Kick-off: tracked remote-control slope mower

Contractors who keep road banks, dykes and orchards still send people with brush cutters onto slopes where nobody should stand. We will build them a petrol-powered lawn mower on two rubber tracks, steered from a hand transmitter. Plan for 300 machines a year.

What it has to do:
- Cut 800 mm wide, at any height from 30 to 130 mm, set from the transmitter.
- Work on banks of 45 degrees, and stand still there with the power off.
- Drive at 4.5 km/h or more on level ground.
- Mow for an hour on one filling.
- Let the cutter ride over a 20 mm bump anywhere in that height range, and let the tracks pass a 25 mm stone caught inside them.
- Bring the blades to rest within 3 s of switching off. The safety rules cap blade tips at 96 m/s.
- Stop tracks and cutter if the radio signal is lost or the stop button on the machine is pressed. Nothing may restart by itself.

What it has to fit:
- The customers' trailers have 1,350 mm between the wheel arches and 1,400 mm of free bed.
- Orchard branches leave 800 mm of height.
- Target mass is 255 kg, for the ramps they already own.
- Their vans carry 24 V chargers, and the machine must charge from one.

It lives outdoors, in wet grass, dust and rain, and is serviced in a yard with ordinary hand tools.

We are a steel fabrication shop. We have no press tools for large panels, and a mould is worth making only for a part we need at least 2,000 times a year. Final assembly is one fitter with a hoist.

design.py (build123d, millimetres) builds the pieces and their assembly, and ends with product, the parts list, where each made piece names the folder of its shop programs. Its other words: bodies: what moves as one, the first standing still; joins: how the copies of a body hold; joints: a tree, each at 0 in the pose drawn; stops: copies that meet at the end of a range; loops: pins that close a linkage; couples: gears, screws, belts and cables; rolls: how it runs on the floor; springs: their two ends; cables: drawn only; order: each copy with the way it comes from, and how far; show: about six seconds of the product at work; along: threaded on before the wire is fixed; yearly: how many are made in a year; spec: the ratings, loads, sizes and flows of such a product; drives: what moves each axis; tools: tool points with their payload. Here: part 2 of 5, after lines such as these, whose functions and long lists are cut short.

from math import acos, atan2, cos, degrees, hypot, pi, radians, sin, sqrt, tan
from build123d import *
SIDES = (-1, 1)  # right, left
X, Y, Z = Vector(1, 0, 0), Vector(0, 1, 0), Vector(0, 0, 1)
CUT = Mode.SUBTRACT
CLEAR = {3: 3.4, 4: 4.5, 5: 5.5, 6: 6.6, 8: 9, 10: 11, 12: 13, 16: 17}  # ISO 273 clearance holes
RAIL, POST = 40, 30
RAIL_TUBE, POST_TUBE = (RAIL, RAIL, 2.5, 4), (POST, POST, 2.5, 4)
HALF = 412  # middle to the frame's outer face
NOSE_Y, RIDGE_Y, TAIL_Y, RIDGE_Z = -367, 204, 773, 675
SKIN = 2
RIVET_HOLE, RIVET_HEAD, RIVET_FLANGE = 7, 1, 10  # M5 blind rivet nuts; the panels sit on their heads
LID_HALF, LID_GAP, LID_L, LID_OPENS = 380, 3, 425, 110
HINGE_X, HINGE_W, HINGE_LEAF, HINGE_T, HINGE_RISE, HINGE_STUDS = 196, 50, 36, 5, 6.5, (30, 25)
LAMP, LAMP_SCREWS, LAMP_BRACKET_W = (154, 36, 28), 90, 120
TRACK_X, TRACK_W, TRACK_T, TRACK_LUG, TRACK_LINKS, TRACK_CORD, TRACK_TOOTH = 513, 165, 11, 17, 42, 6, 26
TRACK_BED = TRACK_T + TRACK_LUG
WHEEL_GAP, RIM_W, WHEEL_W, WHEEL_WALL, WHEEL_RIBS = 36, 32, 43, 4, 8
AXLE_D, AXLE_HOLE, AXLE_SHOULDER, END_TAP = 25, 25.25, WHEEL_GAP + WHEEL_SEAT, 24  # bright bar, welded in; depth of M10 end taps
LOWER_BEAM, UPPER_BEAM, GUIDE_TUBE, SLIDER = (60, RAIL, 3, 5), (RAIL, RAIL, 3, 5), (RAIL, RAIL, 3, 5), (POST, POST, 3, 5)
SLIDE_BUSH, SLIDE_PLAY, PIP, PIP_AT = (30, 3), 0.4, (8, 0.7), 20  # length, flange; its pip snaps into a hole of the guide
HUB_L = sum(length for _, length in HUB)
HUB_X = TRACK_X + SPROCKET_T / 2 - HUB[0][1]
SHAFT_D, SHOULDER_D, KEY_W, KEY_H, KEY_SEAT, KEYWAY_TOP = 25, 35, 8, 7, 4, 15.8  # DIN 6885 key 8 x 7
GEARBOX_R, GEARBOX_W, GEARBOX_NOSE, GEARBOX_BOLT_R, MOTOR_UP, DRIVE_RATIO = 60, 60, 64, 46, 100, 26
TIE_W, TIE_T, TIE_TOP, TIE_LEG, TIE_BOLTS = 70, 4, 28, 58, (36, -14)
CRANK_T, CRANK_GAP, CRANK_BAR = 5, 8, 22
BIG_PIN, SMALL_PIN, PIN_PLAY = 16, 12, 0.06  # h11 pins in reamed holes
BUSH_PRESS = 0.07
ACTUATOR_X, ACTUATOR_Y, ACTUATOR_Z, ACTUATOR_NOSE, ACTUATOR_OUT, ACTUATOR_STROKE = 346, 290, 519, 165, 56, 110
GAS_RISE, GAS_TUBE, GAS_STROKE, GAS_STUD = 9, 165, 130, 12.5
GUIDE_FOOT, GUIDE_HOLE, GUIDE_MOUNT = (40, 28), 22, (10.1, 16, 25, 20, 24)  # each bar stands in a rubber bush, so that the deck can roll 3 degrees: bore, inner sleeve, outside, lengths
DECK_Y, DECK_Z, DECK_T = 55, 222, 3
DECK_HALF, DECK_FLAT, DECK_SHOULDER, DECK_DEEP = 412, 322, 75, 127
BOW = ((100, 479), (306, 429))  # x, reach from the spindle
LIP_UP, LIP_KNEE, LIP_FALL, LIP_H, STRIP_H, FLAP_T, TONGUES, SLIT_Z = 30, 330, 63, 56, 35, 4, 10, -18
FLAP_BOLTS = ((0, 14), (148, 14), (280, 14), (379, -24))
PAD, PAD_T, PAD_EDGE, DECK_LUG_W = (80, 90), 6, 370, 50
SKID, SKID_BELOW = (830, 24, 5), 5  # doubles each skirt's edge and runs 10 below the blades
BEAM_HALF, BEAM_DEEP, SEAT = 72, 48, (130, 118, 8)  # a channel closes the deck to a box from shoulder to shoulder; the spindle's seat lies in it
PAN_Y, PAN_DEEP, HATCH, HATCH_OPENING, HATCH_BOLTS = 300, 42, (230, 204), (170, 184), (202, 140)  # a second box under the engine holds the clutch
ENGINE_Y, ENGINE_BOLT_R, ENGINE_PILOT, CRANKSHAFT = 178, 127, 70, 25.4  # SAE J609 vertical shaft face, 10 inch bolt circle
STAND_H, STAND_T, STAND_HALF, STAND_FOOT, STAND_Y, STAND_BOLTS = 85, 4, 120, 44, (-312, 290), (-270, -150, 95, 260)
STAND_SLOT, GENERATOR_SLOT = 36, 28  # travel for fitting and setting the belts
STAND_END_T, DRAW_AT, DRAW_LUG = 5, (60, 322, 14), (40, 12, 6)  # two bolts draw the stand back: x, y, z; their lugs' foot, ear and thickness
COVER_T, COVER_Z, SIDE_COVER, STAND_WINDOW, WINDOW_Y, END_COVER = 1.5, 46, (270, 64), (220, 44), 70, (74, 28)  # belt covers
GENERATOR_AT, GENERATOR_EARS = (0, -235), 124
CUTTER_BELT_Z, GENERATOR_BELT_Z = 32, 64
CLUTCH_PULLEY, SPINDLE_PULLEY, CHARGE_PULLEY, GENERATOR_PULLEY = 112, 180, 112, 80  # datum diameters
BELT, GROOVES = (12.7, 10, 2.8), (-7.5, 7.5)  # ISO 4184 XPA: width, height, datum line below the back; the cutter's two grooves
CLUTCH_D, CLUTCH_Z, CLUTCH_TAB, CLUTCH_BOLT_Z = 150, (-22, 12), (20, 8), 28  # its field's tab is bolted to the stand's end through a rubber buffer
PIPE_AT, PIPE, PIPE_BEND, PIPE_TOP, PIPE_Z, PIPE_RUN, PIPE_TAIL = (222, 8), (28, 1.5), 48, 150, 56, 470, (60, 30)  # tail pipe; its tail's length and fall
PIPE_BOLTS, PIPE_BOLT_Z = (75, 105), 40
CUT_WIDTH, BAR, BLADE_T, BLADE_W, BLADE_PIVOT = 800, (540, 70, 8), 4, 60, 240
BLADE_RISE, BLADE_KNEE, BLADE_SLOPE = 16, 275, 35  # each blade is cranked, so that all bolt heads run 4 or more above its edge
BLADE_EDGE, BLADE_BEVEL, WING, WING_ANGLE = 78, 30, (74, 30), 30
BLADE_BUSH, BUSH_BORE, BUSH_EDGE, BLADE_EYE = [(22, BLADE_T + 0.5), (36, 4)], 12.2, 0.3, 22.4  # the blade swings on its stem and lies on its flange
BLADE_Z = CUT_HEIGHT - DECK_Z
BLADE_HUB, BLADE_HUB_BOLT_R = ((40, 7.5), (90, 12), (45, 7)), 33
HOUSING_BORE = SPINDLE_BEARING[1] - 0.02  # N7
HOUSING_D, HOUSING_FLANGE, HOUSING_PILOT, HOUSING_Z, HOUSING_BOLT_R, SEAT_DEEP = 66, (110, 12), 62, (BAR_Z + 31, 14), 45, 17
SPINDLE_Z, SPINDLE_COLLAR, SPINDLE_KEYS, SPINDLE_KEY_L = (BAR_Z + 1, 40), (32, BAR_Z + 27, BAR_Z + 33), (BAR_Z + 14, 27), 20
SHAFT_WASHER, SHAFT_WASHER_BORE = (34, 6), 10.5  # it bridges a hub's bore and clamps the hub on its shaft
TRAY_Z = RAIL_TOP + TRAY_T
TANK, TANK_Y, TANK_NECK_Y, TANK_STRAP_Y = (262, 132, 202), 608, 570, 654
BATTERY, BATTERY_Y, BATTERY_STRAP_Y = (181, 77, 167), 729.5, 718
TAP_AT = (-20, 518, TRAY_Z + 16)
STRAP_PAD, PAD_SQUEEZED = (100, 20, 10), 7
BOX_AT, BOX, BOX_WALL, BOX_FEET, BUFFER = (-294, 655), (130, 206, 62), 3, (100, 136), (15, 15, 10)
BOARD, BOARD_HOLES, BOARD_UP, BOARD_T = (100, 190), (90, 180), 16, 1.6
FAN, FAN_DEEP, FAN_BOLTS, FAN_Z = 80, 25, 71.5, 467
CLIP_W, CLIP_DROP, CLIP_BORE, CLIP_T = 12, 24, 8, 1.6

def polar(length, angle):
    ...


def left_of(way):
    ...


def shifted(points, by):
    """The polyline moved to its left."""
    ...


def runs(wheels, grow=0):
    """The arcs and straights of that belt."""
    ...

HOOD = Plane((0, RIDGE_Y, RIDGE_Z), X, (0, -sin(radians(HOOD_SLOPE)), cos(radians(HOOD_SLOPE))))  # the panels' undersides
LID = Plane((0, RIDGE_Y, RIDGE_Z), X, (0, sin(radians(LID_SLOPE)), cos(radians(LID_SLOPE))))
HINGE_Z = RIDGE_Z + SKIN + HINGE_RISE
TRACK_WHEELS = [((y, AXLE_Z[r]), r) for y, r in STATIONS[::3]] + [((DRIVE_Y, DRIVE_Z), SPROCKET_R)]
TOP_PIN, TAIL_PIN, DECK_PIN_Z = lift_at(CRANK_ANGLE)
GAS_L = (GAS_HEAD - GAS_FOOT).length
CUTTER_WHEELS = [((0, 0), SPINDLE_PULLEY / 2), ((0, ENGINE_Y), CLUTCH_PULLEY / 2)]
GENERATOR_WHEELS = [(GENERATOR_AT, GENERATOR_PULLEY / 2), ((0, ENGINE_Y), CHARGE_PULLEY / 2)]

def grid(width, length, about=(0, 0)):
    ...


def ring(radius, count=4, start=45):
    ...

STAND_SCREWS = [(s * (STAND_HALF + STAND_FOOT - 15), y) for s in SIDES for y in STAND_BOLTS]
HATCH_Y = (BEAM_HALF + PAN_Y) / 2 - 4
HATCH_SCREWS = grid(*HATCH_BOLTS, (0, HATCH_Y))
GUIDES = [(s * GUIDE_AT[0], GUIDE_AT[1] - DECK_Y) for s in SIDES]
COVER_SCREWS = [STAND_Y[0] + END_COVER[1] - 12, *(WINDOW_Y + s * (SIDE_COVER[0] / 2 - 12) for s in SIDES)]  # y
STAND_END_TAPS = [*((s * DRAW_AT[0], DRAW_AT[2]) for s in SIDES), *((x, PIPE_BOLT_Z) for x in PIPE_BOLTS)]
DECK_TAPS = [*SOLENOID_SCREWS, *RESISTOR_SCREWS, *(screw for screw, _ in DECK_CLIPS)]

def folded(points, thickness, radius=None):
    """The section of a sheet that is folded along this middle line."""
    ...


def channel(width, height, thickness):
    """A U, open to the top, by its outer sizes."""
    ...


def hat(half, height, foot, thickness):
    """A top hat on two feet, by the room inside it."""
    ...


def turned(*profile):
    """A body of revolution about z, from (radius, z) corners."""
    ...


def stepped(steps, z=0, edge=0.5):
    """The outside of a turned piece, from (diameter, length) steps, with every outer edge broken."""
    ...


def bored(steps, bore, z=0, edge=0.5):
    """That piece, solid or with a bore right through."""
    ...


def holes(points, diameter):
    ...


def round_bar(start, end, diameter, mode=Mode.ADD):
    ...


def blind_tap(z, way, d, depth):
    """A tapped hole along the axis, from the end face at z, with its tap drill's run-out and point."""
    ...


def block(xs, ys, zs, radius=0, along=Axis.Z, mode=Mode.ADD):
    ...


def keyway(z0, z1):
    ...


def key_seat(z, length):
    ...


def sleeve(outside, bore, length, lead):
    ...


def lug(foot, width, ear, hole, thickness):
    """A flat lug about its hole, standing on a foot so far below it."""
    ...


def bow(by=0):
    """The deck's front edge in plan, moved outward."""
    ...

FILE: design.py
def on_bow(x, z, by=0):
    """The plane of that edge at x and z, facing outward."""
    a, b = next((a, b) for a, b in zip(bow(), bow()[1:]) if a.X <= x <= b.X)
    way = (b - a).normalized()
    return Plane(a + way * (x - a.X) / way.X + Z * z, way, -left_of(way)).offset(by)


FLAP_BOLT_AT = sorted({(s * x, z) for s in SIDES for x, z in FLAP_BOLTS})


SHOULDER = [(DECK_HALF, -DECK_DEEP), (DECK_HALF, -DECK_SHOULDER), (DECK_FLAT, 0)]
DECK_SECTION = [*SHOULDER, *((-x, z) for x, z in SHOULDER[::-1])]


def make_deck():
    with BuildPart() as deck:
        with BuildSketch(Plane.XZ):
            add(folded(shifted(DECK_SECTION, DECK_T / 2), DECK_T, 4))
        extrude(amount=BOW[0][1], both=True)
        with BuildSketch():
            Polygon(*bow(), *(-p for p in bow()), align=None)
            Circle(HOUSING_PILOT / 2 + 1, mode=CUT)
            with Locations((0, ENGINE_Y)):
                SlotCenterToCenter(STAND_SLOT, CLUTCH_D + 10, rotation=90, mode=CUT)
            holes(STAND_SCREWS, CLEAR[10])
            holes(GUIDES, GUIDE_HOLE)
            holes(DECK_TAPS, 5)
        extrude(amount=DECK_DEEP + 1, both=True, mode=Mode.INTERSECT)
    return deck.part


def under_deck(section, deep, thickness):
    """A folded section across the deck's underside; its webs end on the shoulders, its floor is cut square."""
    _, low, knee = shifted(DECK_SECTION, DECK_T)[:3]
    end = knee + (low - knee) * (2 * thickness - deep - knee.Y) / (low.Y - knee.Y)
    half = [(end.X, -deep - 1), (end.X, end.Y), (knee.X, knee.Y)]
    with BuildPart() as piece:
        with BuildSketch(Plane.YZ):
            add(folded(section, thickness))
        extrude(amount=DECK_HALF, both=True)
        with BuildSketch(Plane.XZ) as outline:
            Polygon(*half, *((-x, z) for x, z in half[::-1]), align=None)
            fillet(outline.vertices().group_by(Axis.Y)[-1], 6)
        extrude(amount=PAN_Y + 1, both=True, mode=Mode.INTERSECT)
    return piece.part


def make_deck_beam():
    web, floor = BEAM_HALF - DECK_T / 2, DECK_T / 2 - BEAM_DEEP
    with BuildPart() as beam:
        add(under_deck([(-web, 0), (-web, floor), (web, floor), (web, 0)], BEAM_DEEP, DECK_T))
        with BuildSketch():
            Circle(HOUSING_PILOT / 2 + 1)
            with Locations(*ring(HOUSING_BOLT_R)):
                Circle(CLEAR[10] / 2)
            with Locations(*GUIDES):  # for the key, and to drain the box
                Circle(GUIDE_HOLE / 2)
        extrude(amount=-BEAM_DEEP, mode=CUT)
    return beam.part


def make_clutch_pan():
    web, floor = PAN_Y - SKIN / 2, SKIN / 2 - PAN_DEEP
    with BuildPart() as pan:
        add(under_deck([(BEAM_HALF, floor), (web, floor), (web, 0)], PAN_DEEP, SKIN))
        with BuildSketch():
            with Locations((0, HATCH_Y)):
                RectangleRounded(*HATCH_OPENING, 40)
            with Locations(*HATCH_SCREWS):
                Circle(CLEAR[10] / 2)
        extrude(amount=-PAN_DEEP, mode=CUT)
    return pan.part


def make_hatch():
    with BuildPart() as hatch:
        with BuildSketch():
            RectangleRounded(*HATCH, 16)
            holes(grid(*HATCH_BOLTS), CLEAR[8])
        extrude(amount=SKIN)
    return hatch.part


def make_spindle_seat():
    with BuildPart() as seat:
        with BuildSketch():
            RectangleRounded(*SEAT[:2], 12)
            Circle((HOUSING_PILOT + 0.4) / 2, mode=CUT)
            holes(ring(HOUSING_BOLT_R), 8)
        extrude(amount=SEAT[2])
    return seat.part


def make_skid():
    length, height, thickness = SKID
    half = [(length / 2 - 30, 0), (length / 2, height / 2), (length / 2, height)]
    with BuildPart() as skid:
        with BuildSketch() as outline:
            Polygon(*half, *((-x, y) for x, y in half[::-1]), align=None)
            fillet(outline.vertices(), 4)
        extrude(amount=thickness / 2, both=True)
    return skid.part


def bowed(behind, thickness, lower_edge, radius=4):
    """A strip that follows the deck's front edge, with shoulders that slope and holes for the flap's bolts."""
    upper = [(DECK_HALF, LIP_UP - LIP_FALL), (LIP_KNEE, LIP_UP)]
    with BuildPart() as strip:
        with BuildSketch(Plane.XY.offset(LIP_UP)):
            add(folded(bow(behind + thickness / 2), thickness, radius))
        extrude(amount=-LIP_UP - DECK_DEEP)
        with BuildSketch(Plane.XZ):
            Polygon(*lower_edge, *upper, *((-x, z) for x, z in (lower_edge + upper)[::-1]), align=None)
        extrude(amount=BOW[0][1] + 20, mode=Mode.INTERSECT)
        with BuildSketch(*(on_bow(x, z) for x, z in FLAP_BOLT_AT)):
            Circle(CLEAR[8] / 2)
        extrude(amount=20, both=True, mode=CUT)
    return strip.part


def make_deck_lip():
    return bowed(0, DECK_T, [(LIP_KNEE - 12, LIP_UP - LIP_H), (DECK_HALF, LIP_UP - LIP_FALL - LIP_H - 10)])


def make_flap_strip():
    return bowed(DECK_T + FLAP_T, DECK_T, [(LIP_KNEE - 10, LIP_UP - STRIP_H), (DECK_HALF, LIP_UP - LIP_FALL - STRIP_H - 8)])


def make_flap():
    step = 2 * LIP_KNEE / (TONGUES - 2)
    with BuildPart() as flap:
        add(bowed(DECK_T, FLAP_T, [(DECK_HALF, BLADE_Z)]))
        with BuildSketch(*(on_bow(k * step - LIP_KNEE, SLIT_Z) for k in range(TONGUES - 1))):
            Circle(4.5)
            Rectangle(FLAP_T, DECK_DEEP, align=(Align.CENTER, Align.MAX))
        extrude(amount=20, both=True, mode=CUT)
    return flap.part


def make_lug_pad():
    with BuildPart() as pad:
        with BuildSketch():
            RectangleRounded(*PAD, 4)
        extrude(amount=PAD_T)
    return pad.part


def make_deck_lug():
    return lug(DECK_PIN_Z - DECK_Z - PAD_T, DECK_LUG_W, SMALL_PIN + 1, SMALL_PIN, CRANK_T)


def make_engine_stand():
    with BuildPart() as stand:  # it carries engine and generator, and encloses the belts
        with BuildSketch(Plane.XZ.offset(-STAND_Y[0])):
            add(hat(STAND_HALF, STAND_H - STAND_T, STAND_FOOT, STAND_T))
        extrude(amount=STAND_Y[0] - STAND_Y[1])
        with BuildSketch():
            with Locations((0, ENGINE_Y)):
                Circle((ENGINE_PILOT + 0.4) / 2)
                with Locations(*ring(ENGINE_BOLT_R)):
                    Circle(CLEAR[8] / 2)
            with Locations(GENERATOR_AT):
                SlotCenterToCenter(GENERATOR_SLOT, GENERATOR_PULLEY + 10, rotation=90)
                with GridLocations(GENERATOR_EARS, 0, 2, 1):
                    SlotCenterToCenter(GENERATOR_SLOT, CLEAR[8], rotation=90)
            with Locations(*STAND_SCREWS):
                SlotCenterToCenter(STAND_SLOT, CLEAR[8], rotation=90)
        extrude(amount=STAND_H, mode=CUT)
        with BuildSketch(Plane.YZ):
            with Locations((WINDOW_Y, COVER_Z)):
                RectangleRounded(*STAND_WINDOW, 16)
            with Locations(*((y, COVER_Z) for y in COVER_SCREWS)):
                Circle(5 / 2)
        extrude(amount=STAND_HALF + STAND_T, both=True, mode=CUT)
    return stand.part


def make_stand_end():
    half, top = STAND_HALF - 0.2, STAND_H - STAND_T
    with BuildPart() as end:
        with BuildSketch() as outline:
            Polygon((-half, 1), (half, 1), (half, top), (-half, top), align=None)
            fillet(outline.vertices(), STAND_T + 1)
            Rectangle(CLUTCH_TAB[0] + 3, 2 * CLUTCH_Z[1] + 3, mode=CUT)
            holes([(0, CLUTCH_BOLT_Z)], CLEAR[8])
            holes(STAND_END_TAPS, 8)
        extrude(amount=STAND_END_T)
    return end.part


def make_draw_lug():
    return lug(DRAW_AT[2], *DRAW_LUG[:2], CLEAR[10], DRAW_LUG[2])


def make_side_cover():
    with BuildPart() as cover:
        with BuildSketch():
            RectangleRounded(*SIDE_COVER, 8)
            holes([(y - WINDOW_Y, 0) for y in COVER_SCREWS[1:]], CLEAR[6])
        extrude(amount=COVER_T)
    return cover.part


def make_end_cover():
    height, flange = END_COVER
    with BuildPart() as cover:
        with BuildSketch(Plane.XZ):
            add(channel(2 * (STAND_HALF + STAND_T + COVER_T), flange + 2 * COVER_T, COVER_T))
        extrude(amount=height / 2, both=True)
        screw = Z * (COVER_SCREWS[0] - STAND_Y[0] + 2 * COVER_T)
        round_bar(screw - X * HALF, screw + X * HALF, CLEAR[6], CUT)
    return cover.part


def make_tail_pipe():
    """From the muffler's stub down, then back along +y over the deck's rear lip; bent as one length."""
    d, wall = PIPE
    tail = Vector(PIPE_RUN, PIPE_Z) + polar(PIPE_TAIL[0], -PIPE_TAIL[1])
    with BuildPart() as pipe:
        with BuildLine(Plane.YZ) as path:
            FilletPolyline((0, PIPE_TOP), (0, PIPE_Z), (PIPE_RUN, PIPE_Z), (tail.X, tail.Y), radius=PIPE_BEND)
        with BuildSketch(Plane.XY.offset(PIPE_TOP)):
            Circle(d / 2)
            Circle(d / 2 - wall, mode=CUT)
        sweep(path=path.wire())
    return pipe.part


def make_pipe_bracket():
    x0, x1, low, top = PIPE_BOLTS[0] - 14, PIPE_AT[0] + PIPE[0] / 2 + 6, PIPE_BOLT_Z - 14, PIPE_Z - 2
    with BuildPart() as bracket:
        with BuildSketch() as outline:
            Polygon((x0, low), (x1, low), (x1, top), (x0, top), align=None)
            fillet(outline.vertices(), 3)
            holes([(PIPE_AT[0], PIPE_Z)], PIPE[0] + 0.1)
            holes([(x, PIPE_BOLT_Z) for x in PIPE_BOLTS], CLEAR[10])
        extrude(amount=STAND_T)
    return bracket.part


HOUSING_STEPS = [(HOUSING_D, -HOUSING_Z[0] - BEAM_DEEP - HOUSING_FLANGE[1]), HOUSING_FLANGE, (HOUSING_PILOT, HOUSING_Z[1] + BEAM_DEEP)]
SPINDLE_STEPS = [(SHAFT_D - 0.01, SPINDLE_COLLAR[1] - SPINDLE_Z[0]), (SPINDLE_COLLAR[0], SPINDLE_COLLAR[2] - SPINDLE_COLLAR[1]), (SHAFT_D - 0.01, SPINDLE_Z[1] - SPINDLE_COLLAR[2])]
SPINDLE_SPACER = (32, SHAFT_D + 0.5, HOUSING_Z[1] - HOUSING_Z[0] - 2 * SEAT_DEEP, 0.5)


def bearing_seat(z, way):
    """One of the housing's two seats, from its mouth to the shoulder's edge."""
    r = HOUSING_BORE / 2
    return [(r + 0.5, z), (r, z + way * 0.5), (r, z + way * SEAT_DEEP), (r - 3, z + way * SEAT_DEEP)]


def make_spindle_housing():
    with BuildPart() as housing:
        add(turned(*stepped(HOUSING_STEPS, HOUSING_Z[0]), *bearing_seat(HOUSING_Z[1], -1), *bearing_seat(HOUSING_Z[0], 1)[::-1]))
        with Locations(*ring(HOUSING_BOLT_R)):
            Hole(CLEAR[8] / 2, -HOUSING_Z[0])
    return housing.part


def make_spindle():
    with BuildPart() as spindle:
        add(bored(SPINDLE_STEPS, 0, SPINDLE_Z[0]))
        for z, way in zip(SPINDLE_Z, (1, -1)):
            blind_tap(z, way, 10, END_TAP)
        for z in SPINDLE_KEYS:
            key_seat(z, SPINDLE_KEY_L)
    return spindle.part


def make_spindle_spacer():
    return sleeve(*SPINDLE_SPACER)


def make_shaft_washer():
    return bored([SHAFT_WASHER], SHAFT_WASHER_BORE, edge=BUSH_EDGE)


def make_blade_hub():
    with BuildPart() as hub:
        add(bored(BLADE_HUB, SHAFT_D))
        keyway(0, 30)
        with Locations(*ring(BLADE_HUB_BOLT_R)):
            Hole(5, 30)
    return hub.part


def make_blade_bar():
    length, width, thickness = BAR
    with BuildPart() as bar:
        with BuildSketch():
            RectangleRounded(length, width, 24)
            Circle(BLADE_HUB[1][0] / 2 + 5)
            Circle((BLADE_HUB[0][0] + 0.3) / 2, mode=CUT)
            holes(ring(BLADE_HUB_BOLT_R), CLEAR[10])
            holes([(s * BLADE_PIVOT, 0) for s in SIDES], CLEAR[12])
        extrude(amount=thickness)
    return bar.part


BLADE_TIP = round(sqrt((CUT_WIDTH / 2) ** 2 - (BLADE_W / 2 + 10) ** 2))
BLADE_LEAD, BLADE_LAND = BLADE_W / 2 + 10, 0.4


def make_blade():
    """Along +x from the spindle, turning clockwise: the edge leads at -y, the lift wing trails, the root lies higher."""
    fold, edge, half, middle = BLADE_W / 2 - 8, BLADE_TIP - BLADE_EDGE, BLADE_W / 2, BLADE_T / 2
    foot = BLADE_KNEE + BLADE_RISE / tan(radians(BLADE_SLOPE))
    with BuildPart() as blade:
        with BuildSketch(Plane.XZ):
            add(folded([(BLADE_PIVOT - BLADE_W, BLADE_RISE + middle), (BLADE_KNEE, BLADE_RISE + middle), (foot, middle), (BLADE_TIP, middle)], BLADE_T, 8))
        extrude(amount=BLADE_W, both=True)
        with BuildSketch():
            Polygon((BLADE_PIVOT, -half), (edge - 10, -half), (edge, -BLADE_LEAD), (BLADE_TIP, -BLADE_LEAD), (BLADE_TIP, fold - 10), (edge, fold - 10),
                    (edge - 10, half), (BLADE_PIVOT, half), align=None)
            with Locations((BLADE_PIVOT, 0)):
                Circle(half)
                Circle(BLADE_EYE / 2, mode=CUT)
        extrude(amount=BLADE_RISE + BLADE_T, mode=Mode.INTERSECT)
        with BuildSketch(Plane.YZ.offset(BLADE_TIP - WING[0])):
            add(folded([(0, middle), (fold, middle), Vector(fold, middle) + polar(WING[1], WING_ANGLE)], BLADE_T, 8))
        extrude(amount=WING[0] - 2)
        with BuildSketch(Plane.YZ.offset(edge - 10)):
            Polygon((-BLADE_LEAD, BLADE_LAND), Vector(-BLADE_LEAD, BLADE_LAND) + polar(9, BLADE_BEVEL), (-BLADE_LEAD, BLADE_T + 1), align=None)
        extrude(amount=BLADE_TIP, mode=CUT)
    return blade.part


def make_blade_bush():
    return bored(BLADE_BUSH, BUSH_BORE, -BLADE_BUSH[0][1], BUSH_EDGE)


def make_control_board():
    with BuildPart() as board:
        with BuildSketch():
            RectangleRounded(*BOARD, 3)
            holes(grid(*BOARD_HOLES), 3.2)
        extrude(amount=BOARD_T)
    return board.part


# ---- Standard parts, to their catalogue sizes
HEXAGON = {4: (7, 2.8), 5: (8, 3.5), 6: (10, 4), 8: (13, 5.3), 10: (16, 6.4), 12: (18, 7.5), 16: (24, 10)}  # across flats, bolt head's height
NYLOC = {4: (3.2, 5), 5: (4.7, 6.2), 6: (5.2, 7), 8: (6.8, 9.2), 10: (8.4, 11.4), 12: (10.8, 14.4)}  # metal, overall
WASHERS = {8: (8.4, 16, 1.6), 10: (10.5, 20, 2), 12: (13, 24, 2.5), 16: (17, 30, 3)}
CLEVIS_PINS = {12: (20, 4, 3.2, 5.5), 16: (25, 4.5, 4, 6)}  # head, its height, cross hole, hole to end
PIVOT_PIN_L, TOP_PIN_L, TAIL_PIN_L, ACTUATOR_PIN_L, NUT_H, THIN_NUT_H = 95, 60, 30, 40, 14.8, 8


def hexagon(d, height):
    flats = HEXAGON[d][0]
    with BuildPart() as head:
        with BuildSketch():
            RegularPolygon(flats / 2, 6, major_radius=False)
        extrude(amount=height)
        add(turned((0, 0), (flats * 0.6, 0), (flats * 0.6, height - flats * 0.07), (flats * 0.48, height), (0, height)), mode=Mode.INTERSECT)
    return head.part


def shank(d, length):
    return turned((0, -length), (0.42 * d, -length), (d / 2, 0.6 - length), (d / 2, 0), (0, 0))


def make_bolt(d, length):
    with BuildPart() as bolt:
        add([hexagon(d, HEXAGON[d][1]), shank(d, length)])
    return bolt.part


def make_button_screw(d, length):
    head, height, key = {3: (5.7, 1.65, 2), 4: (7.6, 2.2, 2.5), 5: (9.5, 2.75, 3)}[d]
    with BuildPart() as screw:
        with BuildSketch(Plane.XZ):
            with BuildLine():
                Polyline((0.4 * d, height), (0, height), (0, 0), (head / 2, 0), (head / 2, 0.4))
                RadiusArc((head / 2, 0.4), (0.4 * d, height), -d)
            make_face()
        revolve(axis=Axis.Z)
        add(shank(d, length))
        with BuildSketch(Plane.XY.offset(height)):
            RegularPolygon(key / 2, 6, major_radius=False)
        extrude(amount=-0.6 * height, mode=CUT)
    return screw.part


def make_nut(d, height):
    with BuildPart() as nut:
        add(hexagon(d, height))
        Hole(d / 2)
    return nut.part


def make_lock_nut(d):
    metal, overall = NYLOC[d]
    with BuildPart() as nut:
        add([hexagon(d, metal), turned((0, metal), (0.47 * HEXAGON[d][0], metal), (0.4 * HEXAGON[d][0], overall), (0, overall))])
        Hole(d / 2)
    return nut.part


def make_castle_nut():
    with BuildPart() as nut:
        add([hexagon(16, 13), turned((0, 13), (11, 13), (11, 19), (0, 19))])
        with Locations((0, 0, 16.5)), PolarLocations(0, 3):
            Box(4.5, 30, 7, mode=CUT)
        Hole(8)
    return nut.part


def make_washer(bore, outside, thickness):
    return turned((bore / 2, 0), (outside / 2, 0), (outside / 2, thickness), (bore / 2, thickness))


def make_threaded_rod(d, length):
    return shank(d, length)


def make_cap_screw(d, length):
    with BuildPart() as screw:
        add([turned((0, 0), (0.8 * d, 0), (0.8 * d, d - 1), (0.8 * d - 1, d), (0, d)), shank(d, length)])
        with BuildSketch(Plane.XY.offset(d)):
            RegularPolygon(0.4 * d, 6, major_radius=False)
        extrude(amount=-d / 2, mode=CUT)
    return screw.part


WELD_NUT = (14, 6.5, 10.5, 0.9)  # DIN 929 M8: across flats, height, pilot and its length


def make_weld_nut():
    flats, height, pilot, deep = WELD_NUT
    with BuildPart() as nut:
        with BuildSketch():
            RegularPolygon(flats / 2, 6, major_radius=False)
        extrude(amount=height)
        round_bar(Z * -deep, Z * 0, pilot)
        round_bar(Z * -deep, Z * 0, CLEAR[8], CUT)
        Hole(4)
    return nut.part


def make_slide_bush():
    """About the guide's mouth, z outward, its pip toward -y."""
    (length, flange), (size, _, wall, radius) = SLIDE_BUSH, GUIDE_TUBE
    outside = size - 2 * wall - 0.04
    with BuildPart() as bush:
        block((-outside / 2, outside / 2), (-outside / 2, outside / 2), (-length, 0), radius - wall)
        block((1 - size / 2, size / 2 - 1), (1 - size / 2, size / 2 - 1), (0, flange), radius - 1)
        round_bar((0, 1 - outside / 2, -PIP_AT), (0, -outside / 2 - PIP[1], -PIP_AT), PIP[0])
        with BuildSketch():
            RectangleRounded(POST + SLIDE_PLAY, POST + SLIDE_PLAY, SLIDER[3])
        extrude(amount=length, both=True, mode=CUT)
        chamfer(bush.faces().sort_by(Axis.Z)[-1].inner_wires()[0].edges(), 1)
    return bush.part


def make_guide_mount():
    bore, sleeve, outside, length, sleeve_l = GUIDE_MOUNT
    r, past = (outside + BUSH_PRESS) / 2, (sleeve_l - length) / 2
    lower = [(bore / 2, -past), (sleeve / 2, -past), (sleeve / 2, 1), (r - 1.5, 1), (r - 1.5, 0), (r - 0.3, 0), (r, 0.8)]
    return turned(*lower, *((x, length - z) for x, z in lower[::-1]))


def make_exhaust_clamp():
    with BuildPart() as clamp:
        add(make_washer(PIPE[0] - 0.04, PIPE[0] + 2, 18))
        block((PIPE[0] / 2 + 0.5, PIPE[0] / 2 + 11), (-9, 9), (2, 16), 4, Axis.Y)
        round_bar((PIPE[0] / 2 + 6, -20, 9), (PIPE[0] / 2 + 6, 16, 9), 6)
    return clamp.part


def make_clevis_pin(d, length):
    (head, height, hole, end), r = CLEVIS_PINS[d], (d - PIN_PLAY) / 2
    with BuildPart() as pin:
        add(turned((0, -length), (r - 1, -length), (r, 2 - length), (r, 0), (head / 2, 0), (head / 2, height - 1.6), (head / 2 - 1.6, height), (0, height)))
        round_bar((0, -d, end - length), (0, d, end - length), hole, CUT)
    return pin.part


def make_split_pin(d, through):
    """Along y through the middle of its pin, with the eye at +y and the legs spread."""
    wire, past = 0.45 * d, through / 2
    with BuildPart() as pin:
        round_bar(Y * -(past + 0.6 * wire), Y * (past + wire), 2 * wire)
        with Locations((0, past + 2 * wire, 0)):
            Torus(1.45 * wire, 0.55 * wire)
        for s in SIDES:
            round_bar((0, -past - 0.1 * wire, 0), (s * 1.8 * d, -past - 0.8 * d, 0), 0.95 * wire)
    return pin.part


def make_bush(bore, outside, length, flange, wall):
    inner, outer, foot = bore / 2 + 0.03, (outside + BUSH_PRESS) / 2, wall - length
    return turned((inner, foot), (outer - 0.3, foot), (outer, foot + 0.8), (outer, 0), (flange / 2, 0), (flange / 2, wall), (inner, wall))


RIVET_THREAD = (-4, -9.5)


def make_rivet_nut():
    """As set in the wall of a post tube, its neck folded to a collar."""
    r, wall, (neck, end) = RIVET_HOLE / 2, -POST_TUBE[2], RIVET_THREAD
    return turned((2.5, end), (r - 0.4, end), (r, end + 0.4), (r, wall - 1.3), (4.7, wall - 1.3), (4.7, wall), (r, wall), (r, 0), (RIVET_FLANGE / 2, 0), (RIVET_FLANGE / 2, RIVET_HEAD),
                  (2.8, RIVET_HEAD), (2.8, neck), (2.5, neck))


def make_inner_ring(bore, outside, width, ring_d):
    return make_washer(bore, ring_d, width)


def make_outer_ring(bore, outside, width, ring_d):
    r, seal = outside / 2, outside / 2 - 3.5
    return turned((ring_d / 2 + 0.1, 0.4), (seal, 0.4), (seal, 0), (r - 0.3, 0), (r, 0.3), (r, width - 0.3), (r - 0.3, width), (seal, width), (seal, width - 0.4), (ring_d / 2 + 0.1, width - 0.4))

def make_key(length, width=KEY_W, height=KEY_H):
    with BuildPart() as key:
        with BuildSketch():
            SlotOverall(length, width, rotation=90)
        extrude(amount=height)
    return key.part


def make_panel_nut():
    with BuildPart() as nut:
        with BuildSketch():
            RegularPolygon(14, 6, major_radius=False)
            Circle(11, mode=CUT)
        extrude(amount=6)
    return nut.part


def make_rubber_buffer():
    d, height, stud = BUFFER
    with BuildPart() as buffer:
        round_bar(Z * 0, Z * height, d)
        round_bar(Z * -stud, Z * (height + stud), 4)
    return buffer.part


# ---- Tracks
def track_places(phase):
    """A plane for each link on the track's inner face: y along the track, z outward."""
    edges = runs(TRACK_WHEELS, TRACK_CORD)
    edges = edges[4:] + edges[:4]
    total, planes = sum(e.length for e in edges), []
    for link in range(TRACK_LINKS):
        along, k = (edges[0].length / 2 + (link + phase) * total / TRACK_LINKS) % total, 0
        while along > edges[k].length:
            along, k = along - edges[k].length, k + 1
        p, way = edges[k] @ (along / edges[k].length), edges[k] % (along / edges[k].length)
        planes.append(Plane((0, p.X, p.Y), -X, (0, way.Y, -way.X)).offset(-TRACK_CORD))
    return planes


def frustum(base, top, z0, z1):
    with BuildPart() as piece:
        for corners, z in ((base, z0), (top, z1)):
            with BuildSketch(Plane.XY.offset(z)):
                Polygon(*corners, align=None)
        loft(ruled=True)
    return piece.part


def make_track():
    def tee(half, back, front, stem, reach):
        return [(-half, back), (half, back), (half, front), (stem + 3, front), (stem, reach), (-stem, reach), (-stem - 3, front), (-half, front)]

    def oblong(x0, x1, half):
        return [(x0, -half), (x1, -half), (x1, half), (x0, half)]

    def band(grow):
        return Plane.YZ * Face(Wire(runs(TRACK_WHEELS, grow)))

    lug = frustum(tee(35, -22, 10, 13, 24), tee(25, -11, 2, 7, 13), TRACK_T - 3.5, TRACK_BED - 0.05)
    tooth = frustum(oblong(-12, 12, 16), oblong(-6, 6, 6), 2, -TRACK_TOOTH)
    bar = frustum(oblong(-12, 12, 10), oblong(-17, 17, 6), 2, -14)
    row, gauge = TRACK_W / 2 - 38, WHEEL_GAP - 14
    with BuildPart() as track:
        extrude(band(TRACK_T) - band(0), TRACK_W / 2, both=True)
        extrude(band(TRACK_T + 7) - band(TRACK_T - 1), 12, both=True)
        add([p * Solid.make_box(TRACK_W, 1.5, 3, Plane((-TRACK_W / 2, 0, TRACK_T - 1.5))) for p in track_places(0)[::14]])  # the mould's seams
        add([p * Solid.make_box(3, 18, 8, Plane((2, -9, TRACK_T + 2))) for p in track_places(0.5)], mode=CUT)  # marks of the pins that hold the cords
        add([*(p * Pos(row, 0, 0) * lug for p in track_places(0.25)), *(p * Rot(0, 0, 180) * Pos(row, 0, 0) * lug for p in track_places(0.75)),
             *(p * Pos(s * gauge, 0, 0) * tooth for p in track_places(0) for s in SIDES), *(p * bar for p in track_places(0))])
    return track.part


# ---- Track gear motor, about its output shaft on the mounting face: z outboard
GEAR_Z, MOTOR_END, BRAKE_L = (-46, -18), -GEARBOX_W - 180, 48.4
SHAFT_SHOULDER = HUB_X - HALF
SHAFT_END, DRIVE_KEY_L = SHAFT_SHOULDER + HUB_L, 50


def make_gearbox_case():
    with BuildPart() as case:
        with BuildSketch():
            with Locations((0, MOTOR_UP / 2)):
                SlotCenterToCenter(MOTOR_UP, 2 * GEARBOX_R, rotation=90)
        extrude(amount=-GEARBOX_W)
        add(turned((0, 0), (GEARBOX_NOSE / 2, 0), (GEARBOX_NOSE / 2, SHAFT_SHOULDER - 12), (GEARBOX_NOSE / 2 - 6, SHAFT_SHOULDER - 4), (0, SHAFT_SHOULDER - 4)))
        with Locations((0, MOTOR_UP + 6, 0)):  # the input bearing's boss, 9.5 clear of the track
            add(bored([(52, 4), (42, 3), (30, 2)], 0, edge=1))
        with BuildSketch(Plane.XY.offset(GEAR_Z[0] - 1)):
            Circle(55)
            with Locations((0, MOTOR_UP)):
                Circle(48)
        extrude(amount=GEAR_Z[1] - GEAR_Z[0] + 2, mode=CUT)
        round_bar(Z * (GEAR_Z[0] - 8), Z * SHAFT_SHOULDER, SHOULDER_D + 0.06, CUT)
        round_bar((0, MOTOR_UP, -GEARBOX_W), (0, MOTOR_UP, -6), 20.06, CUT)
        for x, y in ring(GEARBOX_BOLT_R):
            round_bar((x, y, 0), (x, y, -16), 10, CUT)
        for s in SIDES:
            round_bar((s * TIE_BOLTS[0] / 2, TIE_BOLTS[1], -GEARBOX_W), (s * TIE_BOLTS[0] / 2, TIE_BOLTS[1], 12.5 - GEARBOX_W), 8, CUT)
    return case.part


def make_gearbox_output():
    with BuildPart() as shaft:
        add(bored([(SHOULDER_D, 7), (106, GEAR_Z[1] - GEAR_Z[0]), (SHOULDER_D, SHAFT_SHOULDER - GEAR_Z[1]), (SHAFT_D - 0.01, HUB_L - 1), (16, 30)], 0, GEAR_Z[0] - 7))
        key_seat(SHAFT_SHOULDER + HUB_L / 2, DRIVE_KEY_L)
        round_bar((0, -10, SHAFT_END + 21), (0, 10, SHAFT_END + 21), 4, CUT)
    return shaft.part


def make_gearbox_input():
    return bored([(20, GEAR_Z[0] + GEARBOX_W), (92, GEAR_Z[1] - GEAR_Z[0]), (20, 10)], 0, -GEARBOX_W)


def make_motor_stator():
    with BuildPart() as stator:
        add(bored([(108, -GEARBOX_W - MOTOR_END - 12), (2 * GEARBOX_R, 12)], 0, MOTOR_END, 2))
        with Locations((0, 0, MOTOR_END + 88)), PolarLocations(55, 20, 9):
            Box(8, 4, 146)
        block((-26, 26), (50, 86), (MOTOR_END + 40, MOTOR_END + 100), 4)  # terminal box
        round_bar(Z * (MOTOR_END + 25), Z * (-GEARBOX_W - 25), 65, CUT)
        round_bar(Z * MOTOR_END, Z * -GEARBOX_W, 17.06, CUT)
    return stator.part


def make_motor_rotor():
    return bored([(17, 30 + BRAKE_L - 14), (64, -GEARBOX_W - MOTOR_END - 60), (17, 30)], 0, MOTOR_END - BRAKE_L + 14)


def make_motor_brake():
    with BuildPart() as brake:
        add(bored([(128, BRAKE_L)], 0, MOTOR_END - BRAKE_L, 3))
        round_bar(Z * MOTOR_END, Z * (MOTOR_END - BRAKE_L + 12), 17.6, CUT)
    return brake.part


# ---- Lift actuator, about its rear pin: the rod points to -y
def make_actuator_housing():
    with BuildPart() as housing:
        round_bar((-10, 0, 0), (10, 0, 0), 24)
        block((-10, 10), (-16, 0), (-12, 12))
        block((-23, 23), (-47, -15), (-21, 61), 14, Axis.Y)  # gear case
        block((-18, 18), (14 - ACTUATOR_NOSE, -47), (-18, 18), 6, Axis.Y)
        for y0, y1 in ((-ACTUATOR_NOSE, 14 - ACTUATOR_NOSE), (-66, -47)):
            block((-20.5, 20.5), (y0, y1), (-20.5, 18), 7, Axis.Y)
        for x, z in grid(38, 16):  # flutes of the tube
            round_bar((x, 14 - ACTUATOR_NOSE, z), (x, -66, z), 7, CUT)
        round_bar((-12, 0, 0), (12, 0, 0), SMALL_PIN + 0.2, CUT)
        round_bar(Y * -ACTUATOR_NOSE, Y * -24, 20.1, CUT)
    return housing.part


def make_actuator_motor():
    with BuildPart() as motor:
        add(turned((0, 0), (21, 0), (21, 94), (19, 97), (10, 97), (9, 104), (5, 104), (5, 102), (0, 102)))
        for s in SIDES:
            round_bar((0, s * 15, 97), (0, s * 15, 99), 5)
    return motor.part


def make_actuator_rod():
    tip = -ACTUATOR_NOSE - ACTUATOR_OUT
    with BuildPart() as rod:
        round_bar(Y * tip, Y * (-ACTUATOR_OUT - 26), 20)
        round_bar(Y * tip, Y * (tip + 24), 10, CUT)
    return rod.part


# ---- Gas spring, about the ball at its tube's end, along x; the studs point to -z
def ball_socket(x, way):
    with Locations((x, 0, 0)):
        Cylinder(6.5, 11)
    round_bar(X * x, X * (x + way * 18), 8)
    with Locations((x, 0, 0)):
        Sphere(4.05, mode=CUT)
    round_bar((x, 0, 0), (x, 0, -6), 6, CUT)


def make_gas_tube():
    with BuildPart() as body:
        ball_socket(0, 1)
        round_bar(X * 16, X * GAS_TUBE, 15)
        round_bar(X * 20, X * GAS_TUBE, 6.06, CUT)
    return body.part


def make_gas_rod():
    with BuildPart() as rod:
        ball_socket(GAS_L, -1)
        round_bar(X * (GAS_L - GAS_TUBE - 6), X * (GAS_L - 16), 6)
    return rod.part


def make_ball_stud():
    with BuildPart() as stud:
        add([hexagon(6, 3), shank(6, GAS_STUD)])
        round_bar(Z * 3, Z * GAS_RISE, 4.5)
        with Locations(Z * GAS_RISE):
            Sphere(4)
    return stud.part


# ---- Lid hinge with friction and a stop, about its pin
def hinge_leaf(plane, way):
    """Adds a leaf that lies on this panel, with its two studs."""
    local = Location((0, -RIDGE_Y, -HINGE_Z)) * plane.location
    with BuildPart() as leaf:
        block((-HINGE_W / 2, HINGE_W / 2), sorted((way * 7.5, way * HINGE_LEAF)), (SKIN, SKIN + HINGE_T), 3)
        for x0, x1 in ((-HINGE_W / 2, -12.2), (12.2, HINGE_W / 2)) if way < 0 else ((-12, 12),):
            block((x0, x1), sorted((way * 2, way * 12)), (SKIN + 1.5, SKIN + HINGE_T))
        for s in SIDES:
            round_bar((s * HINGE_STUDS[0] / 2, way * HINGE_STUDS[1], SKIN), (s * HINGE_STUDS[0] / 2, way * HINGE_STUDS[1], -9), 5)
    add(local * leaf.part)


def sector(radius, start, end, half, mode):
    with BuildSketch(Plane.YZ) as wedge:
        Circle(radius)
        Polygon((0, 0), *(polar(3 * radius, start + (end - start) * k / 3) for k in range(4)), align=None, mode=Mode.INTERSECT)
    extrude(wedge.sketch, amount=half, both=True, mode=mode)


def make_hinge_hood_leaf():
    with BuildPart() as leaf:
        hinge_leaf(HOOD, -1)
        for s in SIDES:
            round_bar(X * s * 12.2, X * s * HINGE_W / 2, 12)
        round_bar(X * -(HINGE_W / 2 + 1), X * (HINGE_W / 2 + 1), 5)
        sector(4.5, LID_OPENS, LID_OPENS + 40, 6, Mode.ADD)
    return leaf.part


def make_hinge_lid_leaf():
    with BuildPart() as leaf:
        hinge_leaf(LID, 1)
        round_bar(X * -12, X * 12, 12)
        round_bar(X * -12, X * 12, 5, CUT)
        sector(4.6, 0, LID_OPENS + 43, 6.2, CUT)
    return leaf.part


# ---- Engine, about its crankshaft on the mounting face
CRANK_END, CRANK_SHOULDER, CRANK_KEY_AT = -109.5, -8, -58
PULLEY_HUBS = ((CRANK_END - 0.5, -33), (-33, CRANK_SHOULDER))
OIL_CAP, STARTER_AT, FUEL_PUMP, CRANK_KEY = (-185, -148, 187), (-142, 30), (-110, -265, 56), (90, 6.35, 6.35)


def make_engine_block():
    with BuildPart() as engine:
        add(bored([(ENGINE_PILOT, 6), (250, 45), (226, 120)], 0, -6, 2))
        round_bar((0, -100, 105), (0, -270, 105), 96)
        for k in range(9):  # cooling fins
            block((-64, 64), (-250 + 15 * k, -245 + 15 * k), (48, 162), 18, Axis.Y)
        block((-58, 58), (-292, -256), (52, 158), 16, Axis.Y)
        block((-44, 44), (-318, -290), (64, 146), 10, None)
        round_bar((-95, -265, 110), (105, -265, 110), 34)  # inlet and exhaust
        block((-135, -85), (-290, -240), (70, 130), 8)  # carburettor
        round_bar((-110, -265, 130), (-110, -265, 156), 26)  # its automatic choke
        round_bar(Vector(FUEL_PUMP) - Z * 12, Vector(FUEL_PUMP) + Z * 16, 44)
        round_bar(FUEL_PUMP, Vector(FUEL_PUMP) + Y * 40, 8)  # hose barb
        round_bar((-85, -60, 40), (OIL_CAP[0], OIL_CAP[1], OIL_CAP[2] - 30), 22)
        round_bar((*OIL_CAP[:2], OIL_CAP[2] - 42), OIL_CAP, 30)
        round_bar(Z * -6, Z * 150, 35.06, CUT)
        round_bar(Z * 45, Z * 110, 132, CUT)
        for x, y in ring(ENGINE_BOLT_R):
            round_bar((x, y, 0), (x, y, 32), 30)
            round_bar((x, y, 0), (x, y, 26), 8, CUT)
    return engine.part


def make_crankshaft():
    with BuildPart() as shaft:
        add(bored([(CRANKSHAFT - 0.02, CRANK_SHOULDER - CRANK_END), (35, 46 - CRANK_SHOULDER), (126, 63), (35, 38)], 0, CRANK_END))
        round_bar(Z * CRANK_END, Z * (CRANK_END + 28), 10, CUT)
        add(Plane.YZ.offset(CRANKSHAFT / 2 - 3.5) * Pos(0, CRANK_KEY_AT) * make_key(*CRANK_KEY), mode=CUT)
    return shaft.part


def make_engine_cowl():
    with BuildPart() as cowl:
        with BuildSketch(Plane.XY.offset(165)) as snout:
            Polygon((-85, -285), (85, -285), (135, -70), (-135, -70), align=None)
            fillet(snout.vertices().group_by(Axis.Y)[0], 30)
        extrude(amount=80)
        split(bisect_by=Plane((0, -285, 215), z_dir=(0, -0.24, 1)), keep=Keep.BOTTOM)
        add(turned((0, 165), (158, 165), (158, 232), (150, 248), (132, 255), (0, 255)))
        round_bar(Z * 165, Z * 245, 210, CUT)
    return cowl.part


def make_fan_screen():
    with BuildPart() as screen:
        add(turned((0, 0), (100, 0), (94, 14), (78, 20), (0, 20)))
        with Locations(Z * 20), PolarLocations(62, 18):
            Box(50, 7, 12, mode=CUT)
    return screen.part


def make_air_filter():
    with BuildPart() as housing:
        block((-200, -135), (-305, -195), (60, 185), 14, None)
    return housing.part


def make_muffler():
    x, y = PIPE_AT[0], PIPE_AT[1] - ENGINE_Y
    bore = PIPE[0] - 2 * PIPE[1]
    with BuildPart() as muffler:
        block((105, 205), (-295, -135), (45, 160), 30, Axis.Y)
        round_bar((190, y, 84), (240, y, 84), 30)
        round_bar((x, y, 84), (x, y, PIPE_TOP - STAND_H - 28), bore - 0.1)  # stub for the tail pipe
        round_bar((x, y, 84), (x, y, 0), bore - 3, CUT)
    return muffler.part


def make_starter_motor():
    with BuildPart() as starter:
        round_bar((*STARTER_AT, 60), (*STARTER_AT, 165), 64)
        round_bar((STARTER_AT[0], STARTER_AT[1], 80), (STARTER_AT[0] - 40, STARTER_AT[1], 80), 12)
    return starter.part


def make_oil_cap():
    with BuildPart() as cap:
        add(bored([(44, 18)], 0, edge=3))
        with Locations(Z * 9), PolarLocations(24, 10):
            Cylinder(4, 18, mode=CUT)
    return cap.part


def pulley(datum, bore, hub, z0, z1, key=None, grooves=(0,)):
    """A V-pulley about the middle plane of its grooves, with its hub from z0 to z1."""
    width, height, back = BELT
    top, rim = datum / 2 + back, grooves[-1] + width / 2 + 3.5
    floor, half = top - height - 3, width / 2 - (height + 3) * tan(radians(19))
    vees = [corner for z in grooves for corner in ((top, z - width / 2), (floor, z - half), (floor, z + half), (top, z + width / 2))]
    with BuildPart() as piece:
        add(turned((bore / 2, z0), (hub / 2, z0), (hub / 2, -4), (floor - 4, -4), (floor - 3, -rim), (top, -rim), *vees,
                   (top, rim), (floor - 3, rim), (floor - 4, 4), (hub / 2, 4), (hub / 2, z1), (bore / 2, z1)))
        if key:
            block((0, key[1]), (-key[0] / 2, key[0] / 2), (z0, z1), mode=CUT)
    return piece.part


def make_clutch_rotor():
    """Hub, rotor, armature and pulley as they turn together with the coil on; with it off, springs press the armature on the brake. One solid."""
    with BuildPart() as rotor:
        with Locations(Z * CUTTER_BELT_Z):
            add(pulley(CLUTCH_PULLEY, CRANKSHAFT, 44, *(z + STAND_H - CUTTER_BELT_Z for z in PULLEY_HUBS[0]), (CRANK_KEY[1], 15.8), GROOVES))
        add(make_washer(43, CLUTCH_D - 20, CLUTCH_Z[1] - 1))
        with Locations(Z * (STAND_H + PULLEY_HUBS[0][0])):  # the collar under the field's bearing
            add(make_washer(43, 56, CLUTCH_Z[0] - 0.03 - STAND_H - PULLEY_HUBS[0][0]))
    return rotor.part


CLUTCH_BUFFER = [Vector(0, STAND_Y[1] - STAND_END_T - ENGINE_Y - deep, CLUTCH_BOLT_Z) for deep in (0, 15)]


def make_clutch_field():
    (low, top), (width, thick), r = CLUTCH_Z, CLUTCH_TAB, CLUTCH_D / 2
    with BuildPart() as field:
        add(turned((22.03, low), (r - 18, low), (r - 14, -6), (r, -6), (r, top), (r - 8, top), (r - 8, -0.3), (22.03, -0.3)))
        block((-width / 2, width / 2), (r - 4, STAND_Y[1] - ENGINE_Y + 8), (top - thick, top))  # torque tab, with the socket for its lead
        block((-width / 2, width / 2), (CLUTCH_BUFFER[1].Y, CLUTCH_BUFFER[0].Y), (top, CLUTCH_BOLT_Z + width / 2))  # its rubber buffer with a threaded insert, one solid with it
        round_bar(*CLUTCH_BUFFER, 8, CUT)
    return field.part


def make_charge_pulley():
    return pulley(CHARGE_PULLEY, CRANKSHAFT, 48, *(z + STAND_H - GENERATOR_BELT_Z for z in PULLEY_HUBS[1]), (CRANK_KEY[1], 15.8))


def make_spindle_pulley():
    with BuildPart() as piece:
        add(pulley(SPINDLE_PULLEY, SHAFT_D, 50, HOUSING_Z[1] + 2 - CUTTER_BELT_Z, SPINDLE_Z[1] + 1 - CUTTER_BELT_Z, grooves=GROOVES))
        with Locations(Z * (HOUSING_Z[1] - 2 - CUTTER_BELT_Z)):  # a nose that bears on the inner ring only
            add(make_washer(SHAFT_D, 34, 4))
        keyway(-40, 30)
    return piece.part


def v_belt(wheels):
    width, height, back = BELT
    edges = runs(wheels)
    start, way = edges[1] @ 0, edges[1] % 0
    narrow = width / 2 - height * tan(radians(19))
    with BuildPart() as piece:
        with BuildSketch(Plane(start, -left_of(way), -way)):
            Polygon((back, -width / 2), (back, width / 2), (back - height, narrow), (back - height, -narrow), align=None)
        sweep(path=Wire(edges[1:] + edges[:1]))
    return piece.part


def make_cutter_belt():
    return v_belt(CUTTER_WHEELS)


def make_generator_belt():
    return v_belt(GENERATOR_WHEELS)


def make_generator():
    with BuildPart() as generator:
        add(bored([(126, 30), (118, 50), (126, 36), (96, 16)], 0, edge=3))
        with BuildSketch():
            SlotCenterToCenter(GENERATOR_EARS, 26)
        extrude(amount=18)
        with Locations(Z * 104), PolarLocations(62, 16):  # cooling slots
            Box(10, 9, 16, mode=CUT)
        for s in SIDES:  # B+ and earth studs
            round_bar((0, s * 24, 132), (0, s * 24, 146), 8)
        round_bar(Z * 0, Z * 20, 17.06, CUT)
        round_bar(Z * 20, Z * 90, 84, CUT)
        for s in SIDES:
            round_bar((s * GENERATOR_EARS / 2, 0, 0), (s * GENERATOR_EARS / 2, 0, 17), 8, CUT)
    return generator.part


def make_generator_rotor():
    with BuildPart() as rotor:
        add(bored([(17, 21 - GENERATOR_BELT_Z + STAND_H + 10), (82, 68)], 0, GENERATOR_BELT_Z - STAND_H - 10))
        with Locations(Z * (GENERATOR_BELT_Z - STAND_H)):
            add(pulley(GENERATOR_PULLEY, 12, 28, -9, 9))
    return rotor.part


def make_solenoid():
    with BuildPart() as solenoid:
        block((-11, 11), (-42, 42), (0, 2), 5)
        add(bored([(42, 40), (50, 3), (44, 16)], 0, 2, 1))
        for s in SIDES:
            round_bar((0, s * 12, 60), (0, s * 12, 78), 6)
            block((-4.5, 4.5), (s * 32 - 2.75, s * 32 + 2.75), (-1, 3), 2.7, mode=CUT)
    return solenoid.part


# ---- Lamps and fittings
def make_lamp_housing():
    width, height, deep = LAMP
    with BuildPart() as housing:
        block((-width / 2, width / 2), (-height / 2, height / 2), (-deep - 1, -1), 5)
        block((5 - width / 2, width / 2 - 5), (3 - height / 2, height / 2 - 3), (-16, -2), 3, mode=CUT)
        block((6 - width / 2, width / 2 - 6), (4 - height / 2, height / 2 - 4), (-2, 0), 2, mode=CUT)
        for s in SIDES:
            round_bar((s * LAMP_SCREWS / 2, 0, -deep - 1), (s * LAMP_SCREWS / 2, 0, 10 - deep), 5, CUT)
    return housing.part


def make_lamp_reflector():
    width, height, _ = LAMP
    with BuildPart() as reflector:
        block((5 - width / 2, width / 2 - 5), (3 - height / 2, height / 2 - 3), (-16, -4), 3)
        for s in SIDES:
            add(frustum([(s * 35 + x, y) for x, y in ((-12, -4), (12, -4), (12, 4), (-12, 4))], [(s * 35 + x, y) for x, y in ((-33, -13), (33, -13), (33, 13), (-33, 13))], -14, -4), mode=CUT)
            block((s * 35 - 9, s * 35 + 9), (-2.5, 2.5), (-14, -12))
    return reflector.part


def make_lamp_lens():
    width, height, _ = LAMP
    with BuildPart() as lens:
        block((5 - width / 2, width / 2 - 5), (3 - height / 2, height / 2 - 3), (-4, -2), 3)
    return lens.part


def panel_barrel(deep=13):
    """The M22 barrel of a panel fitting; the panel's front is z = 0."""
    round_bar(Z * 0, Z * -deep, 22)


def make_charge_socket():
    with BuildPart() as socket:
        panel_barrel(28)
        block((-17, 17), (-17, 17), (0, 4), 5)
        block((-15, 15), (-15, 15), (4, 13), 4)
        block((12, 24), (-6, 6), (5, 11), 3)  # the cap's tab
        round_bar((-16, -10, 7), (-16, 10, 7), 7)  # its hinge
    return socket.part


def make_aerial():
    with BuildPart() as aerial:
        panel_barrel()
        add(turned((0, 0), (24, 0), (22, 26), (16, 33), (0, 34)))
    return aerial.part


def make_stop_button():
    with BuildPart() as button:
        panel_barrel()
        add(turned((0, 0), (14.75, 0), (14.75, 11), (9, 11), (9, 20), (20, 20), (20, 30), (17, 36), (10, 39), (0, 39)))
    return button.part


def make_contact_block():
    with BuildPart() as contacts:
        block((-15, 15), (-19, 19), (-47, -13), 2)
    return contacts.part


def make_breaker_knob():
    with BuildPart() as knob:
        panel_barrel()
        add(bored([(40, 8)], 0, edge=1))
        block((-6, 6), (-24, 24), (8, 26), 4)
    return knob.part


def make_breaker_body():
    with BuildPart() as body:
        block((-34, 34), (-24, 24), (-50, -13), 6)
        for s in SIDES:
            round_bar((s * 19, 0, -50), (s * 19, 0, -66), 8)
            round_bar((s * 19, -16, -50), (s * 19, -16, -62), 5)  # the control pole
    return body.part


def make_fan():
    with BuildPart() as fan:
        with BuildSketch():
            RectangleRounded(FAN, FAN, 4)
            Circle(FAN / 2 - 2, mode=CUT)
            holes(grid(FAN_BOLTS, FAN_BOLTS), CLEAR[4])
        extrude(amount=FAN_DEEP)
        round_bar(Z * 2, Z * FAN_DEEP, 32)
        with Locations(Z * (FAN_DEEP - 1.5)), PolarLocations(27, 4, 20):
            Box(25, 4, 3)
        for k in range(7):
            add(Rot(0, 0, 360 * k / 7) * Pos(25, 0, 11) * Rot(35, 0, 0) * Solid.make_box(22, 20, 1.2, Plane((-11, -10, 0))))
    return fan.part


def make_cable_clip():
    """On its screw, with the loop toward -y."""
    with BuildPart() as clip:
        block((-CLIP_W / 2, CLIP_W / 2), (-CLIP_DROP, 6), (0, CLIP_T), 3)
        for d, mode in ((CLIP_BORE + 2 * CLIP_T, Mode.ADD), (CLIP_BORE, CUT)):
            round_bar((-CLIP_W / 2, -CLIP_DROP, CLIP_BORE / 2 + CLIP_T + 0.1), (CLIP_W / 2, -CLIP_DROP, CLIP_BORE / 2 + CLIP_T + 0.1), d, mode)
        Hole(CLEAR[5] / 2, 3)
    return clip.part


def make_strap_pad():
    with BuildPart() as pad:
        Box(*STRAP_PAD, align=(Align.CENTER, Align.CENTER, Align.MAX))
    return pad.part


def make_lamp_plug():
    with BuildPart() as plug:
        block((-9, 9), (-22, 2), (-11, 11), 2, Axis.Y)
        block((-7.5, 7.5), (2, 24), (-9, 9), 2, Axis.Y)
        block((-3, 3), (-10, 14), (-14, -9))
    return plug.part


# ---- Rear bay
def make_fuel_tank():
    width, length, height = TANK
    neck, tap = Y * (TANK_NECK_Y - TANK_Y), Vector(TAP_AT) - Vector(0, TANK_Y, TRAY_Z)
    with BuildPart() as tank:
        block((-width / 2, width / 2), (-length / 2, length / 2), (0, height), 12, None)
        round_bar(neck + Z * (height - 6), neck + Z * (height + 22), 44)
        round_bar(tap + Y * 26, tap + Y * 12, 18)
        block((3 - width / 2, width / 2 - 3), (3 - length / 2, length / 2 - 3), (3, height - 3), 9, None, CUT)
        round_bar(neck + Z * (height - 6), neck + Z * (height + 22), 36, CUT)
        round_bar(tap + Y * 28, tap + Y * 12, 5, CUT)
    return tank.part


def make_fuel_pickup():
    """About the tank's outlet. The hose is limp, so its weighted filter lies wherever the petrol runs."""
    reach, floor = TANK[1] - 30, TRAY_Z + 3 + 9 - TAP_AT[2]
    with BuildPart() as pickup:
        round_bar(Y * 0, Y * 8, 8)
        round_bar(Y * 6, (0, reach - 24, floor), 7)
        round_bar((0, reach - 28, floor), (0, reach, floor), 17.6)
        round_bar(Y * 0, Y * 5, 5, CUT)
        round_bar(Y * 4, (0, reach, floor), 4, CUT)
    return pickup.part


def make_fuel_tap():
    with BuildPart() as tap:
        block((-10, 10), (-12, 12), (-10, 10), 3)
        round_bar(X * -10, X * -30, 8)  # hose barb
        for way in (Y * 12, X * -30):
            round_bar(Z * 0, way, 5, CUT)
        round_bar(Z * -7, Z * 10, 12.04, CUT)
    return tap.part


def make_fuel_tap_lever():
    with BuildPart() as lever:
        round_bar(Z * -7, Z * 14, 12)
        block((-3, 3), (-22, 8), (12, 22), 2)
        for way in (Y, -X):
            round_bar(way * -2, way * 7, 5, CUT)
    return lever.part


def make_tank_cap():
    with BuildPart() as cap:
        add(turned((22, -16), (27, -16), (27, 2), (25, 4), (0, 4), (0, 0), (22, 0)))
        round_bar(Z * -24, Z * 10, 14)  # roll-over vent valve
        with Locations(Z * -6), PolarLocations(29, 12):
            Cylinder(3.5, 20, mode=CUT)
    return cap.part


POLE_X, POLE_Y, POLE_H = 72, 22, 10


def make_battery():
    length, width, height = BATTERY
    with BuildPart() as battery:
        block((-length / 2, length / 2), (-width / 2, width / 2), (0, height), 4, None)
        for s in SIDES:
            round_bar((s * POLE_X, POLE_Y, height), (s * POLE_X, POLE_Y, height + POLE_H), 14)
    return battery.part
